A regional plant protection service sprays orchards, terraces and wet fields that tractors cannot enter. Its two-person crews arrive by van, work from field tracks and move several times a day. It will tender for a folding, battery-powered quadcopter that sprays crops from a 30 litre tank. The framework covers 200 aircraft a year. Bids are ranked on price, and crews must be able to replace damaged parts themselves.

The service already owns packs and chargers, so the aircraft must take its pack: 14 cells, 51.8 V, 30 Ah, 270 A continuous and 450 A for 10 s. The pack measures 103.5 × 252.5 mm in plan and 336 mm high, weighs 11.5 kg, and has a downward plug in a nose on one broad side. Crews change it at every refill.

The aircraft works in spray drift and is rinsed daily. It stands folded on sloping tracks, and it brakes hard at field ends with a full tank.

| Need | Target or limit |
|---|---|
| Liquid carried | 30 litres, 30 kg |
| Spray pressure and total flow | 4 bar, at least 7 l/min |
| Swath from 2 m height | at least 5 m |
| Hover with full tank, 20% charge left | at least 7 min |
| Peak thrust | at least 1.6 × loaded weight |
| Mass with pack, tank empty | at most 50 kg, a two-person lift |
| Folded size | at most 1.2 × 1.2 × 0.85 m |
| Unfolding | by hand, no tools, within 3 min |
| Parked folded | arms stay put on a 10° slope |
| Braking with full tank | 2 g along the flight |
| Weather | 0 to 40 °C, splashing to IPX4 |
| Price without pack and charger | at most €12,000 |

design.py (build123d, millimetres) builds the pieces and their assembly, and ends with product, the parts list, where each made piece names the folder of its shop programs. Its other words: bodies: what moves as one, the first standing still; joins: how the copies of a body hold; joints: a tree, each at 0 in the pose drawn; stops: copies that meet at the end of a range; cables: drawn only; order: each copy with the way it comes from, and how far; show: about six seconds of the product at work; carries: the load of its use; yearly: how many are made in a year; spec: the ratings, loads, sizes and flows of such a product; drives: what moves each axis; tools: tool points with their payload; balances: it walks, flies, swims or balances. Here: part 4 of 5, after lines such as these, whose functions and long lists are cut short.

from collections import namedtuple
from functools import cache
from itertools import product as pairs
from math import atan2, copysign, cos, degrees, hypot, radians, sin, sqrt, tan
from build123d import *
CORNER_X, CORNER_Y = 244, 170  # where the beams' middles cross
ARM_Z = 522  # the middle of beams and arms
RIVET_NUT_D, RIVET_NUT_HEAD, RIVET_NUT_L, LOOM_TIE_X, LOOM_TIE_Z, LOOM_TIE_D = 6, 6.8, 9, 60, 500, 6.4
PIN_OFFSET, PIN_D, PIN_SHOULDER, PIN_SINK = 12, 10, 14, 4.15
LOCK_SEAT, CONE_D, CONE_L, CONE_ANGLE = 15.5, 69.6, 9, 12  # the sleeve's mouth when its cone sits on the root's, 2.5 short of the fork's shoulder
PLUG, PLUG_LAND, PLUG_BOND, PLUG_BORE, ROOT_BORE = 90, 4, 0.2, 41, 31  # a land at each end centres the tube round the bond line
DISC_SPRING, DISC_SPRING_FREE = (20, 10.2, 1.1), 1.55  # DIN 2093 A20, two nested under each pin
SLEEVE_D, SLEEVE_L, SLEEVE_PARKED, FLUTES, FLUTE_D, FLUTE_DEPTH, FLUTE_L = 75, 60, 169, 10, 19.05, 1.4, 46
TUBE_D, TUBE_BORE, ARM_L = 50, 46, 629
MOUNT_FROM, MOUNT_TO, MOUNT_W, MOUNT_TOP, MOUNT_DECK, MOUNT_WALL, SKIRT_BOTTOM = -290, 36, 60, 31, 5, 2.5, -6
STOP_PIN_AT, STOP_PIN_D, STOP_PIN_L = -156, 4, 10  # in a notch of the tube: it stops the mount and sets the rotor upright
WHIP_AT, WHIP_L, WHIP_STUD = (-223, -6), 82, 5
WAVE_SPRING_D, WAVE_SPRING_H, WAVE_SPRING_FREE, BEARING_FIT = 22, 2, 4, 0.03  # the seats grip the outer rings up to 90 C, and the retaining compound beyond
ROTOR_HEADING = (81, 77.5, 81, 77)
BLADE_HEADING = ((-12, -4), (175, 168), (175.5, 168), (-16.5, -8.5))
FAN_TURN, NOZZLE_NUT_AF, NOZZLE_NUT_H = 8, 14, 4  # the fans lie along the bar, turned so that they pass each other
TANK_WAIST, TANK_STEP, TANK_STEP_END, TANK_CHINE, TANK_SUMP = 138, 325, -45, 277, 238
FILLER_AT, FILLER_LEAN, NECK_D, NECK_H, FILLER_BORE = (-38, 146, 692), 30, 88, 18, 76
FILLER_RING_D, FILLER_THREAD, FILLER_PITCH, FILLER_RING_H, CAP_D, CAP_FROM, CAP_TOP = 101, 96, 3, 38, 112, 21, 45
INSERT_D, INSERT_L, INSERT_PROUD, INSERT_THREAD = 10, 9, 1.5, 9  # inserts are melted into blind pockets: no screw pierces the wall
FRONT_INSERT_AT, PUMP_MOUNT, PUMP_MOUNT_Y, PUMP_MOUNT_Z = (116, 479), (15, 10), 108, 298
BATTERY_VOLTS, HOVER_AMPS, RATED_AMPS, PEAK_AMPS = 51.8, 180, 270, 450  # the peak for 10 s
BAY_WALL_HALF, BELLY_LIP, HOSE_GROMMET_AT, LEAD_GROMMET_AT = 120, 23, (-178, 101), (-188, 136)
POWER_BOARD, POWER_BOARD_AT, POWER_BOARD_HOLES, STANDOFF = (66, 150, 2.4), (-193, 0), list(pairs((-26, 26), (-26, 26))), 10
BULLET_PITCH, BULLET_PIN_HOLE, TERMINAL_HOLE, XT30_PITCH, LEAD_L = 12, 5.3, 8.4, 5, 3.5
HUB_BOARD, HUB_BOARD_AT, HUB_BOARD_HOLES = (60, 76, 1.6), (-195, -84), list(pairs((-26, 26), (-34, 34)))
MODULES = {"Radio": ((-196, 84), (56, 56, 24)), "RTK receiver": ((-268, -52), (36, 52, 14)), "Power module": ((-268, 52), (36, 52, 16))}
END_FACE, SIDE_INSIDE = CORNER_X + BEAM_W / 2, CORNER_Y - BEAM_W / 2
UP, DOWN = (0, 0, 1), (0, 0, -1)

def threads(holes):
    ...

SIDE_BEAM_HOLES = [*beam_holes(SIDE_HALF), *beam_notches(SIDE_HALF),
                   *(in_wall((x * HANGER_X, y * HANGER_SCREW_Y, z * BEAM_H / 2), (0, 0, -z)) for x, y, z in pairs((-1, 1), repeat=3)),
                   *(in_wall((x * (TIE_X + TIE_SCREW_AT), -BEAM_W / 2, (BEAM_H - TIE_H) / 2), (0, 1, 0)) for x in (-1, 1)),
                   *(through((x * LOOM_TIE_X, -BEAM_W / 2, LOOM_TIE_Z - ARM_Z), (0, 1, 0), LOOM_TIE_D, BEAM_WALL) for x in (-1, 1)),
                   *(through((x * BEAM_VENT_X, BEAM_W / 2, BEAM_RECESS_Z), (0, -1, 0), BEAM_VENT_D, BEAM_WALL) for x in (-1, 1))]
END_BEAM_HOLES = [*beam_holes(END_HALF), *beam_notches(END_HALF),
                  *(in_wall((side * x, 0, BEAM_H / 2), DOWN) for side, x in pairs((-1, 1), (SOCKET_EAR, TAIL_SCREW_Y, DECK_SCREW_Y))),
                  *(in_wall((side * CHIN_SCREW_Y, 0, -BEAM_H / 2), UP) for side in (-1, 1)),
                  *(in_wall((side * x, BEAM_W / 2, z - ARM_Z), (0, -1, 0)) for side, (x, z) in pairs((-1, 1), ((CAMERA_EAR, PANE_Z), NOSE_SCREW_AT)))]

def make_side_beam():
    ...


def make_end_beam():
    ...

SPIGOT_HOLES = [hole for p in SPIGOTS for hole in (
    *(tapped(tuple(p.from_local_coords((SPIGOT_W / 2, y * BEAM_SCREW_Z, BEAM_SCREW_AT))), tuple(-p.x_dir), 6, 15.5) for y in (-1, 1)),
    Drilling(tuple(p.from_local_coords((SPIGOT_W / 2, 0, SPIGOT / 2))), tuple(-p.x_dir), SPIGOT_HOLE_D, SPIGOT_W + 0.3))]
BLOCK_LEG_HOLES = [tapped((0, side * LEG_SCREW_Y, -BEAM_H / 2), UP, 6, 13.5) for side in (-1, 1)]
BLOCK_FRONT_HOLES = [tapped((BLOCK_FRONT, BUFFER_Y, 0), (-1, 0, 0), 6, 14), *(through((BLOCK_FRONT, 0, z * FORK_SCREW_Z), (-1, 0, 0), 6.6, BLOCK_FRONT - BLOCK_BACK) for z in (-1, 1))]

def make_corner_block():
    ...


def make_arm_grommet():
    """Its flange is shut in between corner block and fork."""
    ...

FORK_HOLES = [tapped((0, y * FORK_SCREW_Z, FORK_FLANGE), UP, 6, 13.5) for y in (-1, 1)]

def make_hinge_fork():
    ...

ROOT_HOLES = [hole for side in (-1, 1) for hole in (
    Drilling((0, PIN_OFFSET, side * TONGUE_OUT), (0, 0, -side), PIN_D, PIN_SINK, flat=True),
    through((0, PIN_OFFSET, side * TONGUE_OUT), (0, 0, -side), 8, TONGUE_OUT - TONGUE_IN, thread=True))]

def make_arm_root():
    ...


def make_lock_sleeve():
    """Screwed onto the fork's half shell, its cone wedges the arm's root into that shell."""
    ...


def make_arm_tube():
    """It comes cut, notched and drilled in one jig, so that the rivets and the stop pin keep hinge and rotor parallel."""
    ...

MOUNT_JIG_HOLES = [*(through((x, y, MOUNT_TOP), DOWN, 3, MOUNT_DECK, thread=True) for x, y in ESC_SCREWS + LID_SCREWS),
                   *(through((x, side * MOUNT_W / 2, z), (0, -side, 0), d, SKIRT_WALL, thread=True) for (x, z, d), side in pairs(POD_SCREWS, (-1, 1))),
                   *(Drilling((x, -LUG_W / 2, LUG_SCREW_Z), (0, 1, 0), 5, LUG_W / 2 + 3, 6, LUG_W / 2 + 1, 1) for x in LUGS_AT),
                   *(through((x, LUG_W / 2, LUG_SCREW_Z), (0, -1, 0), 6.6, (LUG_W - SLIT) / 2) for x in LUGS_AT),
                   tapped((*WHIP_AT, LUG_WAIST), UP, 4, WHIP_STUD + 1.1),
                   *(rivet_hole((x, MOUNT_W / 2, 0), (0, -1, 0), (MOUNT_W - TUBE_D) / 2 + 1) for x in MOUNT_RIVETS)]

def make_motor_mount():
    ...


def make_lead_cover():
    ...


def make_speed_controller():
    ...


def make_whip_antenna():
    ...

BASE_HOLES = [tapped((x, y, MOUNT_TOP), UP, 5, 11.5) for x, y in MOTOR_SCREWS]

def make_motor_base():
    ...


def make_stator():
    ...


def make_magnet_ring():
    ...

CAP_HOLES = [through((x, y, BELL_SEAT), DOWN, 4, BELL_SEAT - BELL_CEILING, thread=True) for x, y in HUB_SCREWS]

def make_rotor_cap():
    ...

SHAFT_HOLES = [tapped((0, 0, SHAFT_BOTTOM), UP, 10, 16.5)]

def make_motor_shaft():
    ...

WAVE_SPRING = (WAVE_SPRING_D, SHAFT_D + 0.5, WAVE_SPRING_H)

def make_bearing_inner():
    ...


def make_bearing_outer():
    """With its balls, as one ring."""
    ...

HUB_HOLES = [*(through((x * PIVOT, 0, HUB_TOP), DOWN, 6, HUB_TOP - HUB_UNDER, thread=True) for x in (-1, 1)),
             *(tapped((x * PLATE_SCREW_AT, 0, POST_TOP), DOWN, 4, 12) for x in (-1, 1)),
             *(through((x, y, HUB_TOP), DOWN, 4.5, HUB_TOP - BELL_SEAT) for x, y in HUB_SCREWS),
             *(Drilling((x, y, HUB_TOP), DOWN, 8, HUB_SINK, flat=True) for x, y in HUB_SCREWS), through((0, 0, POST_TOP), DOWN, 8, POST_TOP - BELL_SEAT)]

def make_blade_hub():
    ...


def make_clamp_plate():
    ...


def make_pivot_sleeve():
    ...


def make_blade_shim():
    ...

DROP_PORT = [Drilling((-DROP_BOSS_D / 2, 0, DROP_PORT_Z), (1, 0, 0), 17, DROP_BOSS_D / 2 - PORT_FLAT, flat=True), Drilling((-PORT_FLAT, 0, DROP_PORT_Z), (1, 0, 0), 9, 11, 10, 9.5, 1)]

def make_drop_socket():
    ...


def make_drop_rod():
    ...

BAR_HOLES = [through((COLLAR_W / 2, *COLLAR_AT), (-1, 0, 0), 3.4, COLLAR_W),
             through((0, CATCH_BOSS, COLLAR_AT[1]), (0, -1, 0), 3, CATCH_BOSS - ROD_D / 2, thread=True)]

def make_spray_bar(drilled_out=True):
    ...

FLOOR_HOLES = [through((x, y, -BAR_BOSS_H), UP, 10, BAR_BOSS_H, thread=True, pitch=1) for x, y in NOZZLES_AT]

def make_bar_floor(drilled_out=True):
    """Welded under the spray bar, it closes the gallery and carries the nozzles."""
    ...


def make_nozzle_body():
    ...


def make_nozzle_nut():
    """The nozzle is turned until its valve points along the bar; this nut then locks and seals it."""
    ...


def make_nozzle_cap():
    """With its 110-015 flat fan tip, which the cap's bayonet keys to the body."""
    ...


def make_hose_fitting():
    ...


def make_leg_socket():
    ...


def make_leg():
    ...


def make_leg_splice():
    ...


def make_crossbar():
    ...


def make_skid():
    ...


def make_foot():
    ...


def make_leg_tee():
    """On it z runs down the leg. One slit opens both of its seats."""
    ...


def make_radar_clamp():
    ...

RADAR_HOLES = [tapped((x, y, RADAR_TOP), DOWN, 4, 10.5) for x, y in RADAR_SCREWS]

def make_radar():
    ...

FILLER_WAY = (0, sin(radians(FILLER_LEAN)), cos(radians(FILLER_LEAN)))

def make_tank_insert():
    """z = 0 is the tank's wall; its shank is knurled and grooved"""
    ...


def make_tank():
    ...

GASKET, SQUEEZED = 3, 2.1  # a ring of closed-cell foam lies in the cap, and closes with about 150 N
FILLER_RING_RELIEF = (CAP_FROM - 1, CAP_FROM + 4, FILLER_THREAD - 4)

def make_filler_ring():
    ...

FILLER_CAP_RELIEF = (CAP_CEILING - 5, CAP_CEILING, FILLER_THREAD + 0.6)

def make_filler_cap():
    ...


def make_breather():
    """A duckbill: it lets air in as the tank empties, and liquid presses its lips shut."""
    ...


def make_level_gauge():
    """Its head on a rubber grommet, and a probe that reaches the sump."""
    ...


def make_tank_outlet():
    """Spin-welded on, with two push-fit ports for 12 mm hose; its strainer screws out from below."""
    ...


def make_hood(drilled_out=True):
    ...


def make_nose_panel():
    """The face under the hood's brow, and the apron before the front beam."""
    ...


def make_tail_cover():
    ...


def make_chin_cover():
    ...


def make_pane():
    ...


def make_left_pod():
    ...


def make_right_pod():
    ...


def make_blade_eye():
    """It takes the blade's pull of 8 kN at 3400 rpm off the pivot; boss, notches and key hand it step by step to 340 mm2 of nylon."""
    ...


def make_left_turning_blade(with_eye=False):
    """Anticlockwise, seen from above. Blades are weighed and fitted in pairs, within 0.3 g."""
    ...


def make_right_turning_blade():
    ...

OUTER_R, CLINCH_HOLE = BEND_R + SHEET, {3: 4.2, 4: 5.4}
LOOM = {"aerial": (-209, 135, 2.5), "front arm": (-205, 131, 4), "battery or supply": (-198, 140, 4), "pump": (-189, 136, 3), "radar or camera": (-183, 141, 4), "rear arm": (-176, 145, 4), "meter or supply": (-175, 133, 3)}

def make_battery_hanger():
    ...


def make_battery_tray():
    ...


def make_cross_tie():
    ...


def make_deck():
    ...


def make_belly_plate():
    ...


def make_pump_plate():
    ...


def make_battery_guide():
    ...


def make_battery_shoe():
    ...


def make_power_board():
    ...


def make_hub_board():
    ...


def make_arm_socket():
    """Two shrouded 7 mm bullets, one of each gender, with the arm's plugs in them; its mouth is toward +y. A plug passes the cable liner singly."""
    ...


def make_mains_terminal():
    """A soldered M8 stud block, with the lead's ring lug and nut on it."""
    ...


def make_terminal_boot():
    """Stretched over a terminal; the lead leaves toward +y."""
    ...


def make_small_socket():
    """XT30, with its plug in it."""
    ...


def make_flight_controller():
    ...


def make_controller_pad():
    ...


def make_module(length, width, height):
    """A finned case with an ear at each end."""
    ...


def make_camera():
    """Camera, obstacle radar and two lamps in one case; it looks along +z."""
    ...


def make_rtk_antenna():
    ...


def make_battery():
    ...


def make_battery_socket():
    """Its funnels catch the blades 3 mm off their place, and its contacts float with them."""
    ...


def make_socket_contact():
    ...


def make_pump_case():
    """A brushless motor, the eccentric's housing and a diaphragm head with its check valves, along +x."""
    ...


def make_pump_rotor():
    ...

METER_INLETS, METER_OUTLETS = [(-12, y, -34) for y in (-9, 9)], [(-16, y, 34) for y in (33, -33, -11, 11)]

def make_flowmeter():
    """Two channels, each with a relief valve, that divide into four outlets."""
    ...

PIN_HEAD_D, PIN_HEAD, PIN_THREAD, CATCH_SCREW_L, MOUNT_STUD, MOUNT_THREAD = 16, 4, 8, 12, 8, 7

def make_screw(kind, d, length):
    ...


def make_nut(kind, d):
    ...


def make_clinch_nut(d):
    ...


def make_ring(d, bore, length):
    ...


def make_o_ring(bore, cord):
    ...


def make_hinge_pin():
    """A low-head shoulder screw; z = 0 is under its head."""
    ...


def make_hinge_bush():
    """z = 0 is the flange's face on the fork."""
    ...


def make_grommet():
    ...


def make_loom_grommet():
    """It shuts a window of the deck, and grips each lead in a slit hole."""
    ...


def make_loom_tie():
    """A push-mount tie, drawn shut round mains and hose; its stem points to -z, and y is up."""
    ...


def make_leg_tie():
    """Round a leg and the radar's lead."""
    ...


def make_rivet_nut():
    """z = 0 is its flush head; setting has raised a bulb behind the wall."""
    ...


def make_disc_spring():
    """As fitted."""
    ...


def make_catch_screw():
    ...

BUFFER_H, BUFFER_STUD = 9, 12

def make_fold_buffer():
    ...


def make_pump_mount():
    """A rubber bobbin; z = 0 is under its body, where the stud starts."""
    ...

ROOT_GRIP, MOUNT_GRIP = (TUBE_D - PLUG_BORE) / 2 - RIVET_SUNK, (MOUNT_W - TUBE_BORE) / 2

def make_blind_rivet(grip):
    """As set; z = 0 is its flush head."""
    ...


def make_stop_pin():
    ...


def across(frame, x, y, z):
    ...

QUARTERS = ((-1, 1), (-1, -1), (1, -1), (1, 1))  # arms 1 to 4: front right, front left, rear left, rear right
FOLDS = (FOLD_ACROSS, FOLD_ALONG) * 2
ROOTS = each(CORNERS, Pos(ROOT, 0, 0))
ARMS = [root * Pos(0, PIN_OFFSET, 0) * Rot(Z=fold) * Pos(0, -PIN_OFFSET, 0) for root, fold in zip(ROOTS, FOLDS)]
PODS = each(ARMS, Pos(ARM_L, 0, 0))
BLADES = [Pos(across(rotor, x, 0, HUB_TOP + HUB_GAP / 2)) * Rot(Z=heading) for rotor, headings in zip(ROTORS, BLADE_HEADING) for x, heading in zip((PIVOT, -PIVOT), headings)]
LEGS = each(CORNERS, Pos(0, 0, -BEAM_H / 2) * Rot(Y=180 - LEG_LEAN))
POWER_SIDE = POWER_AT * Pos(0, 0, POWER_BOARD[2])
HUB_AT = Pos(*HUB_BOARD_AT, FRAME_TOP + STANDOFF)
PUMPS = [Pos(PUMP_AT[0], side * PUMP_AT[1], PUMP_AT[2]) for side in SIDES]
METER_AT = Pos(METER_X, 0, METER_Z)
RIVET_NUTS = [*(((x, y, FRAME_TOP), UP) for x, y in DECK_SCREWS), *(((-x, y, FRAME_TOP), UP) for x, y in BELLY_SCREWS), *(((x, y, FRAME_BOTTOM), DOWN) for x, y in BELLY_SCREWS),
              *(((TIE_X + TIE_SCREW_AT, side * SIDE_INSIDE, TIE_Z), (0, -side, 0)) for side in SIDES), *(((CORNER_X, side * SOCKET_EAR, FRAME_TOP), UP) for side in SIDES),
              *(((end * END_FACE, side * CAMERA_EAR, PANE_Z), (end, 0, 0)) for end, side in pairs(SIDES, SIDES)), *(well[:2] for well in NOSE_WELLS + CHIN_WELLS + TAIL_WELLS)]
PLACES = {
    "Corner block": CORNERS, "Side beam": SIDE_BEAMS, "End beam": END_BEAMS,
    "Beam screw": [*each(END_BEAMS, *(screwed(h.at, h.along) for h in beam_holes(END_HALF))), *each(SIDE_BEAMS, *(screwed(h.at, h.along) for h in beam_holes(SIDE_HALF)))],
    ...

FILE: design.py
SCREWS = {  # all with a locking patch, unless they run in a nylon-insert nut; those of rotor, hinge and mount are class 12.9
    "Beam screw": ("ISO7380", 6, 16), "Fork screw": ("ISO4762", 6, 70), "Clamp screw": ("ISO4762", 6, 20), "Controller screw": ("ISO4762", 3, 10), "Lead cover screw": ("ISO4762", 3, 8),
    "Pod neck screw": ("ISO4762", 4, 8), "Pod waist screw": ("ISO4762", 3, 8), "Motor screw": ("ISO4762", 5, 20), "Shaft screw": ("ISO7380", 10, 16), "Hub screw": ("ISO4762", 4, 16),
    "Plate screw": ("ISO4762", 4, 16), "Pivot screw": ("ISO4762", 6, 30), "Collar screw": ("ISO4762", 3, 16), "Leg screw": ("ISO4762", 6, 20), "Tee screw": ("ISO4762", 4, 16),
    "Radar screw": ("ISO4762", 4, 25), "Tie screw": ("ISO7380", 4, 12), "Hanger screw": ("ISO7380", 4, 20), "Tray screw": ("ISO7380", 4, 20), "Socket screw": ("ISO4762", 4, 16),
    "Deck screw": ("ISO7380", 4, 12), "Board screw": ("ISO7380", 3, 8), "Module screw": ("ISO7380", 3, 6), "Belly screw": ("ISO7380", 4, 12), "Camera screw": ("ISO7380", 4, 12),
    "Cover screw": ("ISO4762", 4, 12), "Hood screw": ("ISO7380", 4, 8), "Tank screw": ("ISO7380", 5, 10), "Pump plate screw": ("ISO7380", 5, 8),
    "Pump screw": ("ISO7380", 4, 10), "Flowmeter screw": ("ISO7380", 4, 8), "Tie foot screw": ("ISO7380", 4, 12),
}
O_RINGS = {"Sleeve ring": (TUBE_D, 2), "Rod seal": (13, 1.5)}
CAP_SEAL = (FILLER_THREAD + 0.5, FILLER_BORE, GASKET)

if __name__ == "__main__":
    assembly = Compound(children=[
        *[at * make_corner_block() for at in PLACES["Corner block"]],  # Corner block
        *[at * make_side_beam() for at in PLACES["Side beam"]],  # Side beam
        *[at * make_end_beam() for at in PLACES["End beam"]],  # End beam
        *[at * make_screw(*SCREWS["Beam screw"]) for at in PLACES["Beam screw"]],  # Beam screw
        *[at * make_rivet_nut() for at in PLACES["Rivet nut"]],  # Rivet nut
        *[at * make_loom_tie() for at in PLACES["Loom tie"]],  # Loom tie
        *[at * make_arm_grommet() for at in PLACES["Arm grommet"]],  # Arm grommet
        *[at * make_hinge_fork() for at in PLACES["Hinge fork"]],  # Hinge fork
        *[at * make_screw(*SCREWS["Fork screw"]) for at in PLACES["Fork screw"]],  # Fork screw
        *[at * make_hinge_bush() for at in PLACES["Hinge bush"]],  # Hinge bush
        *[at * make_fold_buffer() for at in PLACES["Fold buffer"]],  # Fold buffer
        *[at * make_hinge_pin() for at in PLACES["Hinge pin"]],  # Hinge pin
        *[at * make_disc_spring() for at in PLACES["Disc spring"]],  # Disc spring
        *[at * make_arm_root() for at in PLACES["Arm root"]],  # Arm root
        *[at * make_arm_tube() for at in PLACES["Arm tube"]],  # Arm tube
        *[at * make_blind_rivet(ROOT_GRIP) for at in PLACES["Root rivet"]],  # Root rivet
        *[at * make_lock_sleeve() for at in PLACES["Lock sleeve"]],  # Lock sleeve
        *[at * make_o_ring(*O_RINGS["Sleeve ring"]) for at in PLACES["Sleeve ring"]],  # Sleeve ring
        *[at * make_motor_mount() for at in PLACES["Motor mount"]],  # Motor mount
        *[at * make_screw(*SCREWS["Clamp screw"]) for at in PLACES["Clamp screw"]],  # Clamp screw
        *[at * make_stop_pin() for at in PLACES["Stop pin"]],  # Stop pin
        *[at * make_blind_rivet(MOUNT_GRIP) for at in PLACES["Mount rivet"]],  # Mount rivet
        *[at * make_speed_controller() for at in PLACES["Speed controller"]],  # Speed controller
        *[at * make_screw(*SCREWS["Controller screw"]) for at in PLACES["Controller screw"]],  # Controller screw
        *[at * make_lead_cover() for at in PLACES["Lead cover"]],  # Lead cover
        *[at * make_screw(*SCREWS["Lead cover screw"]) for at in PLACES["Lead cover screw"]],  # Lead cover screw
        *[at * make_left_pod() for at in PLACES["Left pod"]],  # Left pod
        *[at * make_right_pod() for at in PLACES["Right pod"]],  # Right pod
        *[at * make_screw(*SCREWS["Pod neck screw"]) for at in PLACES["Pod neck screw"]],  # Pod neck screw
        *[at * make_screw(*SCREWS["Pod waist screw"]) for at in PLACES["Pod waist screw"]],  # Pod waist screw
        *[at * make_whip_antenna() for at in PLACES["Whip antenna"]],  # Whip antenna
        *[at * make_motor_base() for at in PLACES["Motor base"]],  # Motor base
        *[at * make_stator() for at in PLACES["Stator"]],  # Stator
        *[at * make_screw(*SCREWS["Motor screw"]) for at in PLACES["Motor screw"]],  # Motor screw
        *[at * make_bearing_outer() for at in PLACES["Bearing outer ring"]],  # Bearing outer ring
        *[at * make_bearing_inner() for at in PLACES["Bearing inner ring"]],  # Bearing inner ring
        *[at * make_rotor_cap() for at in PLACES["Rotor cap"]],  # Rotor cap
        *[at * make_magnet_ring() for at in PLACES["Magnet ring"]],  # Magnet ring
        *[at * make_motor_shaft() for at in PLACES["Motor shaft"]],  # Motor shaft
        *[at * make_ring(*WAVE_SPRING) for at in PLACES["Wave spring"]],  # Wave spring
        *[at * make_ring(20, 10.5, 2) for at in PLACES["Shaft washer"]],  # Shaft washer
        *[at * make_screw(*SCREWS["Shaft screw"]) for at in PLACES["Shaft screw"]],  # Shaft screw
        *[at * make_blade_hub() for at in PLACES["Blade hub"]],  # Blade hub
        *[at * make_screw(*SCREWS["Hub screw"]) for at in PLACES["Hub screw"]],  # Hub screw
        *[at * make_pivot_sleeve() for at in PLACES["Pivot sleeve"]],  # Pivot sleeve
        *[at * make_blade_shim() for at in PLACES["Lower shim"]],  # Lower shim
        *[at * make_blade_shim() for at in PLACES["Upper shim"]],  # Upper shim
        *[at * make_left_turning_blade() for at in PLACES["Left turning blade"]],  # Left turning blade
        *[at * make_right_turning_blade() for at in PLACES["Right turning blade"]],  # Right turning blade
        *[at * make_blade_eye() for at in PLACES["Blade eye"]],  # Blade eye
        *[at * make_clamp_plate() for at in PLACES["Clamp plate"]],  # Clamp plate
        *[at * make_screw(*SCREWS["Plate screw"]) for at in PLACES["Plate screw"]],  # Plate screw
        *[at * make_screw(*SCREWS["Pivot screw"]) for at in PLACES["Pivot screw"]],  # Pivot screw
        *[at * make_drop_socket() for at in PLACES["Drop socket"]],  # Drop socket
        *[at * make_hose_fitting() for at in PLACES["Hose fitting"]],  # Hose fitting
        *[at * make_drop_rod() for at in PLACES["Drop rod"]],  # Drop rod
        *[at * make_o_ring(*O_RINGS["Rod seal"]) for at in PLACES["Rod seal"]],  # Rod seal
        *[at * make_spray_bar() for at in PLACES["Spray bar"]],  # Spray bar
        *[at * make_bar_floor() for at in PLACES["Bar floor"]],  # Bar floor
        *[at * make_nozzle_body() for at in PLACES["Nozzle body"]],  # Nozzle body
        *[at * make_nozzle_cap() for at in PLACES["Nozzle cap"]],  # Nozzle cap
        *[at * make_nozzle_nut() for at in PLACES["Nozzle nut"]],  # Nozzle nut
        *[at * make_screw(*SCREWS["Collar screw"]) for at in PLACES["Collar screw"]],  # Collar screw
        *[at * make_nut("ISO10511", 3) for at in PLACES["Collar nut"]],  # Collar nut
        *[at * make_catch_screw() for at in PLACES["Catch screw"]],  # Catch screw
        *[at * make_leg_splice() for at in PLACES["Leg splice"]],  # Leg splice
        *[at * make_leg_tie() for at in PLACES["Leg tie"]],  # Leg tie
        *[at * make_leg_socket() for at in PLACES["Leg socket"]],  # Leg socket
        *[at * make_screw(*SCREWS["Leg screw"]) for at in PLACES["Leg screw"]],  # Leg screw
        *[at * make_leg() for at in PLACES["Leg"]],  # Leg
        *[at * make_leg_tee() for at in PLACES["Leg tee"]],  # Leg tee
        *[at * make_skid() for at in PLACES["Skid"]],  # Skid
        *[at * make_foot() for at in PLACES["Foot"]],  # Foot
        *[at * make_screw(*SCREWS["Tee screw"]) for at in PLACES["Tee screw"]],  # Tee screw
        *[at * make_nut("ISO10511", 4) for at in PLACES["Tee nut"]],  # Tee nut
        *[at * make_crossbar() for at in PLACES["Crossbar"]],  # Crossbar
        *[at * make_radar_clamp() for at in PLACES["Radar clamp"]],  # Radar clamp
        *[at * make_radar() for at in PLACES["Radar"]],  # Radar
        *[at * make_screw(*SCREWS["Radar screw"]) for at in PLACES["Radar screw"]],  # Radar screw
        *[at * make_cross_tie() for at in PLACES["Cross tie"]],  # Cross tie
        *[at * make_battery_hanger() for at in PLACES["Battery hanger"]],  # Battery hanger
        *[at * make_battery_tray() for at in PLACES["Battery tray"]],  # Battery tray
        *[at * make_battery_guide() for at in PLACES["Battery guide"]],  # Battery guide
        *[at * make_battery_shoe() for at in PLACES["Battery shoe"]],  # Battery shoe
        *[at * make_screw(*SCREWS["Tie screw"]) for at in PLACES["Tie screw"]],  # Tie screw
        *[at * make_screw(*SCREWS["Hanger screw"]) for at in PLACES["Hanger screw"]],  # Hanger screw
        *[at * make_screw(*SCREWS["Tray screw"]) for at in PLACES["Tray screw"]],  # Tray screw
        *[at * make_screw(*SCREWS["Tie foot screw"]) for at in PLACES["Tie foot screw"]],  # Tie foot screw
        *[at * make_nut("ISO10511", 4) for at in PLACES["Tray nut"]],  # Tray nut
        *[at * make_battery_socket() for at in PLACES["Battery socket"]],  # Battery socket
        *[at * make_socket_contact() for at in PLACES["Socket contact"]],  # Socket contact
        *[at * make_screw(*SCREWS["Socket screw"]) for at in PLACES["Socket screw"]],  # Socket screw
        *[at * make_battery() for at in PLACES["Battery"]],  # Battery
        *[at * make_deck() for at in PLACES["Deck"]],  # Deck
        *[at * make_grommet() for at in PLACES["Grommet"]],  # Grommet
        *[at * make_loom_grommet() for at in PLACES["Loom grommet"]],  # Loom grommet
        *[at * make_screw(*SCREWS["Deck screw"]) for at in PLACES["Deck screw"]],  # Deck screw
        *[at * make_clinch_nut(4) for at in PLACES["Hood nut"]],  # Hood nut
        *[at * make_clinch_nut(3) for at in PLACES["Module nut"]],  # Module nut
        *[at * make_ring(CLINCH_HOLE[3], 3, STANDOFF) for at in PLACES["Standoff"]],  # Standoff
        *[at * make_power_board() for at in PLACES["Power board"]],  # Power board
        *[at * make_hub_board() for at in PLACES["Hub board"]],  # Hub board
        *[at * make_screw(*SCREWS["Board screw"]) for at in PLACES["Board screw"]],  # Board screw
        *[at * make_arm_socket() for at in PLACES["Arm socket"]],  # Arm socket
        *[at * make_mains_terminal() for at in PLACES["Mains terminal"]],  # Mains terminal
        *[at * make_terminal_boot() for at in PLACES["Terminal boot"]],  # Terminal boot
        *[at * make_small_socket() for at in PLACES["Small socket"]],  # Small socket
        *[at * make_controller_pad() for at in PLACES["Controller pad"]],  # Controller pad
        *[at * make_flight_controller() for at in PLACES["Flight controller"]],  # Flight controller
        *[at * make_module(*MODULES["Radio"][1]) for at in PLACES["Radio"]],  # Radio
        *[at * make_module(*MODULES["RTK receiver"][1]) for at in PLACES["RTK receiver"]],  # RTK receiver
        *[at * make_module(*MODULES["Power module"][1]) for at in PLACES["Power module"]],  # Power module
        *[at * make_screw(*SCREWS["Module screw"]) for at in PLACES["Module screw"]],  # Module screw
        *[at * make_belly_plate() for at in PLACES["Belly plate"]],  # Belly plate
        *[at * make_screw(*SCREWS["Belly screw"]) for at in PLACES["Belly screw"]],  # Belly screw
        *[at * make_camera() for at in PLACES["Camera"]],  # Camera
        *[at * make_screw(*SCREWS["Camera screw"]) for at in PLACES["Camera screw"]],  # Camera screw
        *[at * make_nose_panel() for at in PLACES["Nose panel"]],  # Nose panel
        *[at * make_pane() for at in PLACES["Pane"]],  # Pane
        *[at * make_chin_cover() for at in PLACES["Chin cover"]],  # Chin cover
        *[at * make_tail_cover() for at in PLACES["Tail cover"]],  # Tail cover
        *[at * make_hood() for at in PLACES["Hood"]],  # Hood
        *[at * make_screw(*SCREWS["Cover screw"]) for at in PLACES["Cover screw"]],  # Cover screw
        *[at * make_screw(*SCREWS["Hood screw"]) for at in PLACES["Hood screw"]],  # Hood screw
        *[at * make_rtk_antenna() for at in PLACES["RTK antenna"]],  # RTK antenna
        *[at * make_nut("ISO4035", 10) for at in PLACES["Antenna nut"]],  # Antenna nut
        *[at * make_tank() for at in PLACES["Tank"]],  # Tank
        *[at * make_tank_insert() for at in PLACES["Tank insert"]],  # Tank insert
        *[at * make_screw(*SCREWS["Tank screw"]) for at in PLACES["Tank screw"]],  # Tank screw
        *[at * make_filler_ring() for at in PLACES["Filler ring"]],  # Filler ring
        *[at * make_filler_cap() for at in PLACES["Filler cap"]],  # Filler cap
        *[at * make_breather() for at in PLACES["Breather"]],  # Breather
        *[at * make_ring(*CAP_SEAL) for at in PLACES["Cap seal"]],  # Cap seal
        *[at * make_level_gauge() for at in PLACES["Level gauge"]],  # Level gauge
        *[at * make_tank_outlet() for at in PLACES["Tank outlet"]],  # Tank outlet
        *[at * make_pump_plate() for at in PLACES["Pump plate"]],  # Pump plate
        *[at * make_pump_mount() for at in PLACES["Pump mount"]],  # Pump mount
        *[at * make_screw(*SCREWS["Pump plate screw"]) for at in PLACES["Pump plate screw"]],  # Pump plate screw
        *[at * make_clinch_nut(4) for at in PLACES["Pump nut"]],  # Pump nut
        *[at * make_pump_case() for at in PLACES["Pump case"]],  # Pump case
        *[at * make_pump_rotor() for at in PLACES["Pump rotor"]],  # Pump rotor
        *[at * make_screw(*SCREWS["Pump screw"]) for at in PLACES["Pump screw"]],  # Pump screw
        *[at * make_flowmeter() for at in PLACES["Flowmeter"]],  # Flowmeter
        *[at * make_screw(*SCREWS["Flowmeter screw"]) for at in PLACES["Flowmeter screw"]],  # Flowmeter screw
    ])


# ================================================================ the product
def copies(*names):
    return [f"{name}-{n + 1}" for name in names for n in range(len(PLACES[name]))]


def share(k, *names, of=4):
    """The copies that belong to arm k, or to another one of several."""
    return [copy for name in names for every in [copies(name)] for copy in every[k * len(every) // of:(k + 1) * len(every) // of]]


def xyz(v):
    return [round(c, 4) for c in Vector(v)]


def way(frame, x, y, z):
    return xyz((across(frame, x, y, z) - frame.position).normalized())


def made(material, finish, holes=(), more=(), **words):
    listed = [*threads(holes), *more]
    return {"material": material, "finish": finish, **({"threads": listed} if listed else {}), **words}


def unit(name, material, finish, grams, *listed):
    return {"bought": name, "material": material, "finish": finish, "grams": grams, **({"threads": list(listed)} if listed else {})}


def thread(male, d, pitch, z0, z1):
    return {"male": male, "d": d, "pitch": pitch, "from": [0, 0, z0], "to": [0, 0, z1]}


AL, AL_HARD, AL_SHEET, AL_PROFILE, NYLON = "aluminium 6061-T6", "aluminium 7075-T6", "aluminium 5052-H32", "aluminium 6063-T6", "PA6-GF30"
BLACK, BLACK_PLASTIC, GREY_PLASTIC, CARBON, WHITE = "black anodised", "#1e1e20 plastic", "#38383a plastic", "#262628 plastic", "#e4e4e2 plastic"
BLACK_ZINC = "black zinc"
MADE = {
    "Corner block": made(AL, BLACK, SPIGOT_HOLES + BLOCK_LEG_HOLES + BLOCK_FRONT_HOLES), "Side beam": made(AL, BLACK, SIDE_BEAM_HOLES), "End beam": made(AL, BLACK, END_BEAM_HOLES),
    "Hinge fork": made(AL, BLACK, FORK_HOLES), "Arm root": made(AL_HARD, BLACK, ROOT_HOLES), "Arm grommet": made("acetal (POM)", BLACK_PLASTIC), "Lock sleeve": made(AL, BLACK),
    "Motor mount": made(AL_PROFILE, BLACK, MOUNT_JIG_HOLES), "Lead cover": made(AL, BLACK), "Left pod": made(NYLON, GREY_PLASTIC), "Right pod": made(NYLON, GREY_PLASTIC),
    "Motor base": made(AL, BLACK, BASE_HOLES), "Rotor cap": made(AL, "aluminium", CAP_HOLES), "Motor shaft": made("stainless steel 303", "stainless steel", SHAFT_HOLES),
    "Pivot sleeve": made("stainless steel 303", "stainless steel"),
    "Blade hub": made(AL_HARD, BLACK, HUB_HOLES), "Clamp plate": made(AL_HARD, BLACK),
    "Left turning blade": made(NYLON, GREY_PLASTIC), "Right turning blade": made(NYLON, GREY_PLASTIC),
    "Drop socket": made(AL, BLACK, DROP_PORT), "Drop rod": made(AL, "#3a3a3c anodised"), "Spray bar": made(NYLON, BLACK_PLASTIC, BAR_HOLES), "Bar floor": made(NYLON, BLACK_PLASTIC, FLOOR_HOLES),
    "Leg socket": made(AL, BLACK), "Leg splice": made(AL, BLACK), "Leg tee": made("PA12", BLACK_PLASTIC), "Skid": made(AL, BLACK), "Foot": made("rubber EPDM", "black rubber"), "Radar clamp": made("PA12", BLACK_PLASTIC),
    **{name: made(AL_SHEET, BLACK) for name in ("Cross tie", "Battery hanger", "Battery tray", "Deck", "Belly plate", "Pump plate")},
    "Power board": made("FR4", "green"), "Hub board": made("FR4", "green"),
    "Nose panel": made("ASA", WHITE), "Hood": made("ASA", WHITE), "Tail cover": made("ASA", WHITE), "Chin cover": made("ASA", CARBON), "Tank": made("HDPE", "#d8d8d6 plastic"),
    "Filler ring": made("HDPE", BLACK_PLASTIC, more=[thread(True, FILLER_THREAD, FILLER_PITCH, FILLER_RING_RELIEF[1], FILLER_RING_H)]),
    "Filler cap": made("acetal (POM)", BLACK_PLASTIC, more=[thread(False, FILLER_THREAD, FILLER_PITCH, CAP_FROM, FILLER_CAP_RELIEF[0])]),
    "Pane": made("acrylic", "#141416 plastic"),  # smoked; the camera looks through it
    "Blade eye": made(AL_HARD, BLACK), "Battery guide": made("PA12", WHITE), "Battery shoe": made("PA12", BLACK_PLASTIC),
}
MOTOR, PUMP, NOZZLE = "frameless outrunner motor 124 x 20, 14S, 85 rpm/V, 5.5 kW", "diaphragm pump with brushless motor and driver for 14S, 44 to 61 V, 60 W, 5 l/min", "anti-drip nozzle 110-015, M10x1, with sealing lock nut"
SOCKET = "blind-mate battery socket 300 A, 500 A for 10 s, with floating contacts and CAN pins"
BOUGHT = {
    **{name: {"bought": f"{kind} M{d}x{length}", "finish": BLACK_ZINC} for name, (kind, d, length) in SCREWS.items()},
    **{name: {"bought": f"ORING {bore:g}x{cord:g}"} for name, (bore, cord) in O_RINGS.items()},
    "Cap seal": unit("gasket 76 x 96.5 x 3, closed-cell FKM foam", "foam", "black rubber", 3), "Grommet": unit("grommet for a 16 mm hole", "rubber EPDM", "black rubber", 1),
    "Collar nut": {"bought": "ISO10511 M3"}, "Tee nut": {"bought": "ISO10511 M4"}, "Tray nut": {"bought": "ISO10511 M4"}, "Antenna nut": {"bought": "ISO4035 M10"},
    "Hood nut": {"bought": "CLINCH M4"}, "Pump nut": {"bought": "CLINCH M4"}, "Module nut": {"bought": "CLINCH M3"}, "Standoff": {"bought": f"STANDOFF M3x{STANDOFF}"},
    "Rivet nut": unit("blind rivet nut M4, small countersunk head", "stainless steel 304", "stainless steel", 1, thread(False, 4, 0.7, -3, -RIVET_NUT_L)) | {"set": True},
    "Loom grommet": unit("grommet strip for 2.3 mm sheet", "rubber EPDM", "black rubber", 1), "Loom tie": unit("push-mount cable tie 4.8, for a 6.4 mm hole", "PA6", BLACK_PLASTIC, 1),
    "Leg tie": unit("cable tie 3.6", "PA6", BLACK_PLASTIC, 0.5), "Catch screw": {"bought": f"ISO4026 M3x{CATCH_SCREW_L}"},
    "Disc spring": unit(f"disc spring DIN 2093 A20, 20 x 10.2 x 1.1, free height {DISC_SPRING_FREE}", "stainless steel 301", "stainless steel", 2),
    "Shaft washer": {"bought": "ISO7089 M10"}, "Bearing outer ring": {"bought": "BEARING 6003"}, "Bearing inner ring": {"bought": "BEARING 6003"},
    "Hinge pin": unit("low-head shoulder screw 10 x 14, M8, class 12.9, zinc flake, with locking patch", "alloy steel 42CrMo4", BLACK_ZINC, 16, thread(True, 8, 1.25, -PIN_SHOULDER, -PIN_SHOULDER - PIN_THREAD)),
    "Hinge bush": unit("flanged plain bearing 10 x 12 x 7, PTFE on a bronze back", "bronze", "bronze", 3),
    "Fold buffer": unit("rubber buffer 12 x 9, M6 stud with locking patch", "rubber NR", "black rubber", 4, thread(True, 6, 1, 0, -BUFFER_STUD)),
    "Tank insert": unit("blind heat-set insert M5, knurled and grooved, with flange", "stainless steel 316", "stainless steel", 7, thread(False, 5, 0.8, -INSERT_PROUD, INSERT_THREAD - INSERT_PROUD)),
    "Pump mount": unit("rubber bobbin 15 x 10, M5 stud and M5 hole", "rubber NBR", "black rubber", 7, thread(True, 5, 0.8, 0, -MOUNT_STUD), thread(False, 5, 0.8, PUMP_MOUNT[1], PUMP_MOUNT[1] - MOUNT_THREAD)),
    "Breather": unit("duckbill valve for an 8 mm hole, opens at 5 mbar", "rubber FKM", "black rubber", 1), "Terminal boot": unit("boot for an M8 terminal", "silicone", "black rubber", 4),
    **{name: unit(f"countersunk blind rivet 4 x {length}, closed end", "stainless steel 304", "stainless steel", 1.5) | {"set": True} for name, length in (("Root rivet", 10), ("Mount rivet", 12))},
    "Stop pin": {"bought": f"ISO2338 {STOP_PIN_D}x{STOP_PIN_L}"},
    "Wave spring": unit(f"crest-to-crest wave spring 22 x 17.5, free height {WAVE_SPRING_FREE}, 100 N at {WAVE_SPRING_H}", "stainless spring steel 301", "stainless steel", 1),
    "Arm tube": unit("carbon tube 50 x 46, cut, notched and drilled to drawing", "carbon fibre", CARBON, 213), "Leg": unit("carbon tube 28 x 25", "carbon fibre", CARBON, 55), "Crossbar": unit("carbon tube 18 x 15", "carbon fibre", CARBON, 54),
    **{name: unit("PTFE washer 10.4 x 29 x 1", "PTFE", GREY_PLASTIC, 1.3) for name in ("Lower shim", "Upper shim")},
    "Stator": unit(MOTOR, "electrical steel M270-35A", "copper", 820), "Magnet ring": unit(MOTOR, "mild steel S235", "#1c1c1e paint", 400),
    "Speed controller": unit("potted speed controller 14S, 120 A, 200 A for 10 s, field-oriented, isolated PWM input and report line", AL, BLACK, 290),
    "Whip antenna": unit("whip antenna 2.4 GHz, M4 stud", "TPU", BLACK_PLASTIC, 9, thread(True, 4, 0.7, 0, WHIP_STUD)),
    "Hose fitting": unit("push-fit fitting for 8 mm hose, M10x1 with captive O-ring", "acetal (POM)", BLACK_PLASTIC, 6, thread(True, 10, 1, 0, -5)),
    "Nozzle body": unit(NOZZLE, "acetal (POM)", BLACK_PLASTIC, 26, thread(True, 10, 1, -NOZZLE_NUT_H - 1, 7)), "Nozzle cap": unit(NOZZLE, "acetal (POM)", "#35b98c plastic", 8),
    "Nozzle nut": unit(NOZZLE, "acetal (POM)", BLACK_PLASTIC, 1, thread(False, 10, 1, 0, -NOZZLE_NUT_H)),
    "Radar": unit("terrain radar 24 GHz, 12 V 2 W, CAN", "PC", BLACK_PLASTIC, 130, *threads(RADAR_HOLES)),
    "Battery": unit(f"lithium battery 14S {BATTERY_VOLTS} V 30 Ah, {RATED_AMPS} A, {PEAK_AMPS} A for 10 s, with main switch, fuse, protection board, thermistors and CAN", "PC", "#b4b4b6 plastic", 11500),
    "Battery socket": unit(SOCKET, "PBT-GF30", BLACK_PLASTIC, 60), "Socket contact": unit(SOCKET, "copper", "copper", 55),
    "Arm socket": unit("connector pair AS150, 150 A", "PA6", "red plastic", 24), "Small socket": unit("connector pair XT30, 15 A", "PA6", "yellow plastic", 3),
    "Mains terminal": unit("solder terminal M8, 320 A, 500 A for 10 s, with ring lug and nut", "brass C360", "brass", 36),
    "Controller pad": unit("self-adhesive damping pad 50 x 68 x 4", "foam", "black rubber", 3),
    "Flight controller": unit("flight controller with two inertial sensors, barometer and two supply inputs, 12 V 4 W", AL, "#b03028 paint", 90),
    "Radio": unit("radio and video link 2.4 GHz with two camera inputs, 12 V 8 W", AL, BLACK, 75), "RTK receiver": unit("dual-antenna RTK receiver, 12 V 2 W", AL, BLACK, 35),
    "Power module": unit("two separate DC converters in one potted case, 80 V to 12 V 5 A each", AL, BLACK, 70),
    "Camera": unit("camera with obstacle radar and lamps, 12 V 8 W, CAN and 100BASE-T1 video", "PC", BLACK_PLASTIC, 85),
    "RTK antenna": unit("helical RTK antenna, M10 stud", "PC", GREY_PLASTIC, 18, thread(True, 10, 1.5, 0, -12)),
    "Level gauge": unit("capacitive level gauge with grommet, 12 V 0.3 W", "PP", WHITE, 110), "Tank outlet": unit("spin-weld tank outlet with screw-out strainer, two 12 mm ports", "HDPE", BLACK_PLASTIC, 45),
    "Pump case": unit(PUMP, NYLON, BLACK_PLASTIC, 320), "Pump rotor": unit(PUMP, "stainless steel 304", "steel", 70),
    "Flowmeter": unit("two-channel flowmeter with relief valves, 12 V 1 W", "PP", BLACK_PLASTIC, 170),
}

# ---------------------------------------------------------------- what moves
ARM_PIECES = ("Arm root", "Arm tube", "Hinge pin", "Motor mount", "Clamp screw", "Speed controller", "Controller screw", "Lead cover", "Lead cover screw", "Left pod", "Right pod",
              "Pod neck screw", "Pod waist screw", "Motor base", "Stator", "Motor screw", "Bearing outer ring", "Drop socket", "Hose fitting", "Drop rod", "Rod seal", "Spray bar", "Bar floor",
              "Nozzle body", "Nozzle cap", "Nozzle nut", "Collar screw", "Collar nut", "Catch screw", "Root rivet", "Mount rivet", "Stop pin")
ROTOR_PIECES = ("Rotor cap", "Magnet ring", "Motor shaft", "Wave spring", "Shaft washer", "Shaft screw", "Bearing inner ring", "Blade hub", "Hub screw", "Pivot sleeve", "Lower shim", "Upper shim",
                "Clamp plate", "Plate screw", "Pivot screw")
BLADE_COPIES = [f"{hand} turning blade-{n}" for first in (1, 3) for hand in ("Left", "Right") for n in (first, first + 1)]
LOCK_TRAVEL, LOCK_TURNS = SLEEVE_PARKED - LOCK_SEAT, 4  # the sleeve slides to the thread, and is screwed onto its cone at 6 a turn; as a turn-slide
SPIN, BLADE_LEAD, BLADE_LAG = (1, -1, 1, -1), 110, 103  # a blade swings so far ahead of its flight position, and behind it
# From where each blade is stowed to where it flies
SPREAD = [(rotor + turn - blade + 180) % 360 - 180 for rotor, blades in zip(ROTOR_HEADING, BLADE_HEADING) for turn, blade in zip((0, 180), blades)]
OPEN = {f"fold {k + 1}": -FOLDS[k] for k in (0, 2, 1, 3)}
OPENS_AFTER = ({"fold 3": -100, "fold 4": -30}, {"fold 1": -100, "fold 3": -100}, {"fold 1": -100, "fold 2": -30}, {"fold 1": -100, "fold 3": -100})
FLYING = {f"blade {n + 1}": SPREAD[n] for n in range(8)}

bodies = {"frame": [], "filler cap": copies("Filler cap", "Cap seal", "Breather"), **{f"pump {n + 1}": [copy] for n, copy in enumerate(copies("Pump rotor"))},
          **{f"blade {n + 1}": [copy, f"Blade eye-{n + 1}"] for n, copy in enumerate(BLADE_COPIES)}}
joints, stops, drives = [], [], []
for k, n in enumerate((1, 2, 3, 4)):
    bodies |= {f"arm {n}": share(k, *ARM_PIECES) + copies("Whip antenna")[k:k + 1], f"sleeve {n}": share(k, "Lock sleeve", "Sleeve ring"), f"rotor {n}": share(k, *ROTOR_PIECES)}
    joints += [
        {"name": f"fold {n}", "type": "hinge", "on": "frame", "moves": f"arm {n}", "at": xyz(across(ROOTS[k], 0, PIN_OFFSET, 0)), "axis": UP, "range": [-FOLDS[k], 0],
         "holds_by": [share(k, "Disc spring")[1], share(k, "Hinge pin")[0]], "after": OPENS_AFTER[k]},  # about 8 N m, which holds a folded arm on a slope of 15 degrees
        {"name": f"lock {n}", "type": "turn-slide", "on": f"arm {n}", "moves": f"sleeve {n}", "at": xyz(ARMS[k].position), "axis": way(ARMS[k], -1, 0, 0),
         "range": {"slide": [SLEEVE_PARKED + SLEEVE_L - ARM_L - MOUNT_FROM, LOCK_TRAVEL]}, "after": OPEN, "holds_by": [f"Sleeve ring-{n}", f"Arm tube-{n}"]},
        {"name": f"rotor {n}", "type": "hinge", "on": f"arm {n}", "moves": f"rotor {n}", "at": xyz(PODS[k].position), "axis": UP, "after": OPEN | FLYING}]
    stops += [{"joint": f"fold {n}", "at": 0, "between": [f"Arm tube-{n}", f"Fold buffer-{n}"]}, {"joint": f"fold {n}", "at": -FOLDS[k], "between": [f"Arm root-{n}", f"Hinge fork-{n}"]}]
    drives.append({"joint": f"rotor {n}", "by": [f"Stator-{n}", f"Magnet ring-{n}"], "rated": 9, "peak": 16, "speed": 3400 * 6})

for n, spread in enumerate(SPREAD):
    joints.append({"name": f"blade {n + 1}", "type": "hinge", "on": f"rotor {n // 2 + 1}", "moves": f"blade {n + 1}", "at": xyz(BLADES[n].position), "axis": UP,
                   "range": sorted((0, spread + copysign(BLADE_LEAD if spread * SPIN[n // 2] > 0 else BLADE_LAG, spread))), "after": OPEN})
for n, pump in enumerate(PUMPS):
    joints.append({"name": f"pump {n + 1}", "type": "hinge", "on": "frame", "moves": f"pump {n + 1}", "at": xyz(pump.position), "axis": [1, 0, 0]})
    drives.append({"joint": f"pump {n + 1}", "by": [f"Pump case-{n + 1}", f"Pump rotor-{n + 1}"], "rated": 0.14, "peak": 0.35, "speed": 4000 * 6})
joints.append({"name": "filler cap", "type": "screw", "on": "frame", "moves": "filler cap", "at": FILLER_AT, "axis": FILLER_WAY, "pitch": FILLER_PITCH, "range": [0, 6 * 360], "comes_out": True, "after": OPEN})


def joined(how, piece, host):
    """Each copy of the piece, and its copy of the host."""
    pieces, hosts = copies(piece), copies(host)
    return [[copy, hosts[n * len(hosts) // len(pieces)], how] for n, copy in enumerate(pieces)]


def beam_at(at):
    return f"Side beam-{1 if at[1] > 0 else 2}" if abs(at[1]) >= SIDE_INSIDE else f"End beam-{1 if at[0] < 0 else 2}"


joins = [
    *([f"Corner block-{k + 1}", beam_at(at), "glue"] for k, (x, y) in enumerate(QUARTERS) for at in ((x, 0), (0, y * CORNER_Y))),  # bonded as well as screwed, so that the spigots cannot rock
    *([nut, beam_at(at), "crimp"] for nut, (at, out) in zip(copies("Rivet nut"), RIVET_NUTS)), *joined("snap", "Loom tie", "Side beam"), *([tie, "Leg-2", "tie"] for tie in copies("Leg tie")),
    *(join for pair in (("Arm tube", "Arm root"), ("Stator", "Motor base"), ("Magnet ring", "Rotor cap"), ("Drop rod", "Drop socket"), ("Leg", "Leg socket"), ("Leg splice", "Leg"), ("Pane", "Nose panel"),
                        ("Controller pad", "Deck"), ("Flight controller", "Controller pad")) for join in joined("glue", *pair)),
    *(join for pair in (("Hinge bush", "Hinge fork"), ("Bearing outer ring", "Motor base"), ("Motor shaft", "Rotor cap"), ("Foot", "Skid"), ("Hood nut", "Deck"), ("Module nut", "Deck"), ("Standoff", "Deck"),
                        ("Pump nut", "Pump plate"), ("Tank insert", "Tank"), ("Stop pin", "Motor mount"), ("Terminal boot", "Mains terminal"), ("Breather", "Filler cap"), ("Loom grommet", "Deck")) for join in joined("press", *pair)),
    *([grommet, "Belly plate-1" if n else "Deck-1", "press"] for n, grommet in enumerate(copies("Grommet"))),
    *joined("stake", "Root rivet", "Arm root"), *joined("stake", "Mount rivet", "Arm tube"),
    *([blade, eye, "overmould"] for blade, eye in zip(BLADE_COPIES, copies("Blade eye"))),
    *(join for pair in (("Motor mount", "Arm tube"), ("Spray bar", "Drop rod"), ("Leg tee", "Leg"), ("Leg tee", "Crossbar"), ("Radar clamp", "Crossbar")) for join in joined("clamp", *pair)),
    *([f"Leg tee-{k + 1}", f"Skid-{1 if y > 0 else 2}", "clamp"] for k, (x, y) in enumerate(QUARTERS)),
    *(join for name in ("Arm socket", "Small socket", "Mains terminal") for join in joined("solder", name, "Power board")),
    *joined("weld", "Bar floor", "Spray bar"), *joined("weld", "Tank outlet", "Tank"), *joined("weld", "Filler ring", "Tank"),
    *joined("snap", "Level gauge", "Tank"), ["Battery-1", "Battery socket-1", "snap"],
]


# ---------------------------------------------------------------- order of assembly
def put(what, source=None, travel=40, **words):
    return {"put": [what] if isinstance(what, str) else what, **({"from": xyz(source), "travel": travel} if source else {}), **words}


def driven_in(screws, travel=40):
    """Screws and nuts come along their own axes; those that lie alike share a step."""
    steps = {}
    for copy in screws:
        name, n = copy.rsplit("-", 1)
        steps.setdefault(tuple(way(PLACES[name][int(n) - 1], 0, 0, 1)), []).append(copy)
    return [put(alike, source, travel + SCREWS.get(alike[0].rsplit("-", 1)[0], (0, 0, 0))[2]) for source, alike in steps.items()]


def group(name, *steps):
    return {"group": name, "steps": list(steps)}


AHEAD, ASTERN, LEFT, RIGHT = (-1, 0, 0), (1, 0, 0), (0, -1, 0), (0, 1, 0)


def frame_end(k, side):
    return group(f"frame end {k + 1}", put(f"End beam-{k + 1}"), put(f"Corner block-{2 * k + 1}", (0, side, 0), 50), put(f"Corner block-{2 * k + 2}", (0, -side, 0), 50), *driven_in(share(k, "Beam screw")))


def gear_side(n, legs):
    steps = [put(f"Skid-{n}"), *(put(foot, along=f"Skid-{n}") for foot in share(n - 1, "Foot", of=2))]
    for k in legs:
        steps += [put(share(k, name), way(LEGS[k], 0, 0, -1), 60) for name in ("Leg splice", "Leg tee", "Leg", "Leg socket")]
    return group(f"gear side {n}", *steps)


def arm_steps(k):
    def mine(*names):
        return share(k, *names)

    n, out, left = k + 1, way(ARMS[k], 1, 0, 0), way(ARMS[k], 0, 1, 0)
    lower, upper = zip(mine("Bearing outer ring"), mine("Bearing inner ring"))
    return [
        group(f"bell {n}", put(mine("Rotor cap")), put(mine("Motor shaft"), UP, 60), put(mine("Magnet ring"), DOWN), put(mine("Wave spring"), DOWN, 50)),
        group(f"motor {n}", put(mine("Motor base")), put(list(lower), DOWN), put(list(upper), UP), put(mine("Stator"), UP), put(f"@bell {n}", UP, 60),
              put(mine("Shaft washer"), DOWN), *driven_in(mine("Shaft screw"))),
        group(f"drop {n}", put(mine("Drop socket")), *driven_in(mine("Hose fitting")), put(mine("Drop rod"), DOWN, 50), put(mine("Rod seal"), DOWN)),
        group(f"bar {n}", put(mine("Spray bar")), put(mine("Bar floor"), DOWN), *(put(list(nozzle), DOWN) for nozzle in zip(mine("Nozzle body"), mine("Nozzle cap"), mine("Nozzle nut")))),
        group(f"sleeve {n}", put(mine("Lock sleeve")), put(mine("Sleeve ring"), out)),
        group(f"mount {n}", put(mine("Motor mount")), put(mine("Stop pin"), UP)),
        group(f"arm {n}", put(mine("Arm root")), put(mine("Arm tube"), out, PLUG + 20), put(mine("Root rivet"), left, 20), put(f"@sleeve {n}", out, 330),
              put(f"@mount {n}", out, 160), *driven_in(mine("Clamp screw")), put(mine("Mount rivet"), left, 20),
              put(mine("Speed controller"), UP, 50), *driven_in(mine("Controller screw")), put(mine("Lead cover"), UP), *driven_in(mine("Lead cover screw")),
              put(f"@motor {n}", UP), put(f"@drop {n}", DOWN, 60), *driven_in(mine("Motor screw")), put(mine("Left pod"), left, 100), put(mine("Right pod"), -Vector(left), 100),
              *driven_in(mine("Pod neck screw", "Pod waist screw"), 60), put(f"@bar {n}", DOWN, 80), *driven_in(mine("Collar screw", "Collar nut", "Catch screw"), 15),
              *(put(whip, DOWN) for whip in copies("Whip antenna")[k:k + 1]), put(mine("Blade hub"), UP), *driven_in(mine("Hub screw"))),
        put(f"@arm {n}", -Vector(left), 80), *(put(spring, side) for spring, side in zip(mine("Disc spring"), (UP, UP, DOWN, DOWN))), *driven_in(mine("Hinge pin"))]


def fork_steps(k):
    upper, lower = share(k, "Hinge bush")
    aside = way(ROOTS[k], 0, 40, 0)
    return [put(share(k, "Arm grommet"), way(ROOTS[k], 1, 0, 0), 70),
            group(f"fork {k + 1}", put(share(k, "Hinge fork")), put(upper, path=[[0, 0, -15], [40 * c for c in aside]]), put(lower, path=[[0, 0, 15], [40 * c for c in aside]])),
            put(f"@fork {k + 1}", way(ROOTS[k], 1, 0, 0)), *driven_in(share(k, "Fork screw"), 10), *driven_in(share(k, "Fold buffer"))]


order = [
    frame_end(0, 1), frame_end(1, -1), put("@frame end 1"), put(copies("Side beam"), ASTERN, 50), put("@frame end 2", ASTERN, 50), *driven_in(copies("Beam screw")[8:]),
    *driven_in(copies("Rivet nut", "Loom tie"), 15),
    *(step for k in range(4) for step in fork_steps(k)),
    gear_side(1, (0, 3)), gear_side(2, (1, 2)),
    group("gear", put("@gear side 1"), put(copies("Crossbar"), LEFT), put("Radar clamp-1", LEFT, 300), put("@gear side 2", LEFT), *driven_in(copies("Tee screw", "Tee nut"), 15),
          put("Radar-1", DOWN), *driven_in(copies("Radar screw"))),
    put("@gear", DOWN), *driven_in(copies("Leg screw")), put(copies("Leg tie"), in_place="tied"),
    put("Cross tie-1", UP, 330), *driven_in(copies("Tie screw")),
    put(copies("Battery hanger"), UP, 330), put(copies("Battery guide"), UP), *driven_in(copies("Hanger screw")), put("Battery tray-1", DOWN, 50),
    put("Battery shoe-1", RIGHT, 30), put("Battery shoe-2", LEFT, 30), *driven_in(copies("Tray screw", "Tie foot screw", "Tray nut"), 15),
    put(copies("Battery socket", "Socket contact"), UP), *driven_in(copies("Socket screw")),
    group("power board", put("Power board-1"), put(copies("Arm socket", "Small socket", "Mains terminal"), DOWN), put(copies("Terminal boot"), DOWN)),
    group("deck", put("Deck-1"), put(["Grommet-1", *copies("Loom grommet")], UP), *driven_in(copies("Hood nut", "Module nut"), 15), put(copies("Standoff")[:4], UP), put(copies("Standoff")[4:], DOWN), put("@power board", DOWN), put("Hub board-1", UP),
          *driven_in(copies("Board screw")), put(copies("Controller pad", *MODULES), UP), put("Flight controller-1", UP), *driven_in(copies("Module screw"))),
    put("@deck", UP, 60), *driven_in(copies("Deck screw")),
    *driven_in(copies("Camera")), *driven_in(copies("Camera screw")),
    group("nose", put("Nose panel-1"), put("Pane-1", AHEAD)), put("@nose", AHEAD, 70), *driven_in(copies("Cover screw")[:2], 50),
    *(step for k in range(4) for step in arm_steps(k)),  # their leads are laid and plugged in now, while bay and deck lie open
    put("Tail cover-1", UP), *driven_in(copies("Cover screw")[4:], 50),
    group("cap", put("Filler cap-1"), put("Breather-1", FILLER_WAY), put("Cap seal-1", -Vector(FILLER_WAY))),
    group("tank", put("Tank-1"), put(copies("Tank insert")[:2], ASTERN), put(copies("Tank insert")[2:], AHEAD), put("Filler ring-1", FILLER_WAY),
          put("@cap", FILLER_WAY), put("Level gauge-1", UP, 450), put("Tank outlet-1", DOWN)),
    put("@tank", UP, 480), *driven_in(copies("Tank screw")[:2], 15),
    group("pumps", put("Pump plate-1"), *driven_in(copies("Pump nut"), 15), *(put(list(pump), DOWN) for pump in zip(copies("Pump case"), copies("Pump rotor"))), *driven_in(copies("Pump screw")),
          put("Flowmeter-1", AHEAD), *driven_in(copies("Flowmeter screw"))),
    *driven_in(copies("Pump mount"), 15), put("@pumps", DOWN, 120), *driven_in(copies("Pump plate screw")),
    group("belly", put("Belly plate-1"), put(copies("Grommet")[1:], DOWN)), put("@belly", path=[[0, 0, -50], [0, 420, 0]]), *driven_in(copies("Belly screw") + copies("Tank screw")[2:]),  # its grommets are slit, and go round hoses and leads
    put("Chin cover-1", DOWN), *driven_in(copies("Cover screw")[2:4], 50),
    group("hood", put("Hood-1"), put(copies("RTK antenna"), UP), put(copies("Antenna nut"), DOWN, 120)), put("@hood", UP, 160), *driven_in(copies("Hood screw")),
    *(group(f"blade {n}", put(f"Blade eye-{n}"), put(blade, UP)) for n, blade in enumerate(BLADE_COPIES, 1)),
    put(copies("Pivot sleeve"), UP), put(copies("Lower shim"), UP), *(put(f"@blade {n + 1}", UP, 80) for n in (2, 3, 0, 1, 7, 6, 5, 4)), put(copies("Upper shim"), UP),
    put(copies("Clamp plate"), UP), *driven_in(copies("Plate screw", "Pivot screw")), put("Battery-1", UP, 450),
]

# ---------------------------------------------------------------- cables and hoses
# Battery rail, 51.8 V (58.8 full): 180 A in loaded hover, 425 A for seconds at full throttle. The battery's own transistor switch is the main switch:
#   battery socket > two 35 mm2 mains > power board > for each arm an AS150 and two 8 AWG leads (106 A at most) > speed controller > three 8 AWG phase leads (142 A at most) > stator;
#   power board > 5 A fuse in a holder and XT30 each > the two pumps (own drivers, 1.2 A) and the two converters of the power module.
#   Over CAN the battery reports current, charge, cell voltages and temperature. In flight it warns and never switches off; the flight controller limits thrust and lands.
# First 12 V rail, 5 A: power module > flight controller > RTK receiver and radio > their antennas. Nothing else hangs on it.
# Second 12 V rail, 5 A: power module > hub board > a resettable fuse each > cameras, radar, flowmeter, level gauge, the pumps' inputs, and the flight controller's spare input.
#   Each speed controller has a PWM line and a report line of its own through the hub, and no 12 V; it reads its rotor by back-EMF.
#   CAN at 250 kbit/s joins flight controller, hub, battery, cameras and radar. Each camera's video pair passes through the hub to the radio.
#   No brake, encoder or stop button: the remote disarms the motors.
# Liquid: tank (air comes in through the cap) > outlet > 12 mm hose > pump > flowmeter > 8 mm hose through each arm > drop socket > spray bar > three nozzles.
HUB_SOCKETS = {"arm 3": (-16.5, -31), "pump 1": (-5.5, -31), "radar": (5.5, -31), "arm 2": (16.5, -31), "arm 1": (-16.5, 31), "pump 2": (-5.5, 31), "camera 2": (5.5, 31), "arm 4": (16.5, 31),
               "supply": (-25, -19), "controller": (-25, 0), "camera 1": (-25, 19), "battery": (25, -19), "flowmeter": (25, -7), "gauge": (25, 5), "video": (25, 18)}
# They lie one above another through each hinge: diameter, height and finish
STACK = {"hose": (8, -10.1, "black rubber"), "minus": (6.5, -2.7, "black rubber"), "plus": (6.5, 4, "red rubber"), "signal": (4, 9.4, "black rubber"), "aerial": (2.5, 12.8, "black rubber")}
CHANNEL_Y, LOOM_Z, HINGE_SLACK, BOARD_UNDER = (TANK_WAIST + SIDE_INSIDE) / 2, 600, 27, POWER_SIDE.position.Z
PAST_HANGER = 137.5  # the lines to the rear run between hanger and beam


def cable(d, finish, *stretches):
    """Each stretch is a body and its corners, which are rounded; from one stretch to the next the cable bends freely."""
    points = []
    for body, corners in stretches:
        corners = [Vector(c) for c in corners]
        ways = [(b - a).normalized() for a, b in zip(corners, corners[1:])]
        marks = [(corners[0], ways[0])]
        for corner, before, after in zip(corners[1:], ways, ways[1:]):
            lead = 3.3 * d * tan(radians(before.get_angle(after)) / 2)
            marks += [(corner - before * lead, before), (corner + after * lead, after)]
        points += [[body, xyz(at), xyz(heading)] for at, heading in [*marks, (corners[-1], ways[-1])]]
    return {"d": d, "finish": finish, "through": points}


def fixed(d, *corners, finish="black rubber"):
    return cable(d, finish, ("frame", corners))


def from_hub(socket, high=LOOM_Z):
    at = across(HUB_AT, *HUB_SOCKETS[socket], HUB_BOARD[2])
    return [at, (at.X, at.Y, high)]


def through_deck(lead, side, *heights):
    """Through its hole in the deck's grommet, from one height to another."""
    x, y, d = LOOM[lead]
    return [(x, side * y, z) for z in heights]


def through_belly(side, dx, dy):
    """Down through the belly plate's grommet, beside the other leads."""
    return [(LEAD_GROMMET_AT[0] + dx, side * (LEAD_GROMMET_AT[1] + dy), z) for z in (508, 474)]


def to_arm(k, line):
    """From its source to the corner's diagonal."""
    (x, y), z = QUARTERS[k], ARM_Z + STACK[line][1]
    if line == "hose":
        at, riser = across(METER_AT, *METER_OUTLETS[k]), (HOSE_GROMMET_AT[0] + 0.5, y * (HOSE_GROMMET_AT[1] - 0.5))
        start = [at, (at.X, at.Y, 418), (*riser, 440), (*riser, z)] if x < 0 else [at, (at.X, at.Y, 440), (-162, y * CHANNEL_Y, 460), (-110, y * CHANNEL_Y, 486), (110, y * CHANNEL_Y, 486), (150, y * PAST_HANGER, 486), (178, y * PAST_HANGER, z)]
    elif line == "signal":
        start = [*from_hub(f"arm {k + 1}"), *through_deck("front arm" if x < 0 else "rear arm", y, LOOM_Z, z)]
    elif line == "aerial":
        start = [(-224, 92 + y * 8, 566), (-240, 92 + y * 8, 566), (-240, y * 135, 586 - y * 8), *through_deck("aerial", y, 586, z)]
    else:
        at = Vector(POWER_BOARD_AT[0] + x * 14 + (-y if line == "plus" else y) * BULLET_PITCH / 2, y * 90, BOARD_UNDER - 5.5)
        start = [at, (at.X, y * 100, at.Z), (-203, y * 129, z)] if x < 0 else [at, (at.X, y * 101, at.Z), (-168, y * 126, z), (-156, y * CHANNEL_Y, z)]
    along_tank = [(128, y * CHANNEL_Y, z), (160, y * PAST_HANGER, z)] if line != "hose" else []
    return start + ([*along_tank, (CORNER_X - CORNER_Y + PAST_HANGER, y * PAST_HANGER, z)] if x > 0 else [])


def to_tail(side):
    """Between tank and beam, and round the battery's guide."""
    return [(x, side * y, z) for x, y, z in ((124, 141, 530), (140, PAST_HANGER, 537.5), (186, PAST_HANGER, 537.5), (204, PAST_HANGER, 555), (220, PAST_HANGER, 555), (278, 98, 555))]
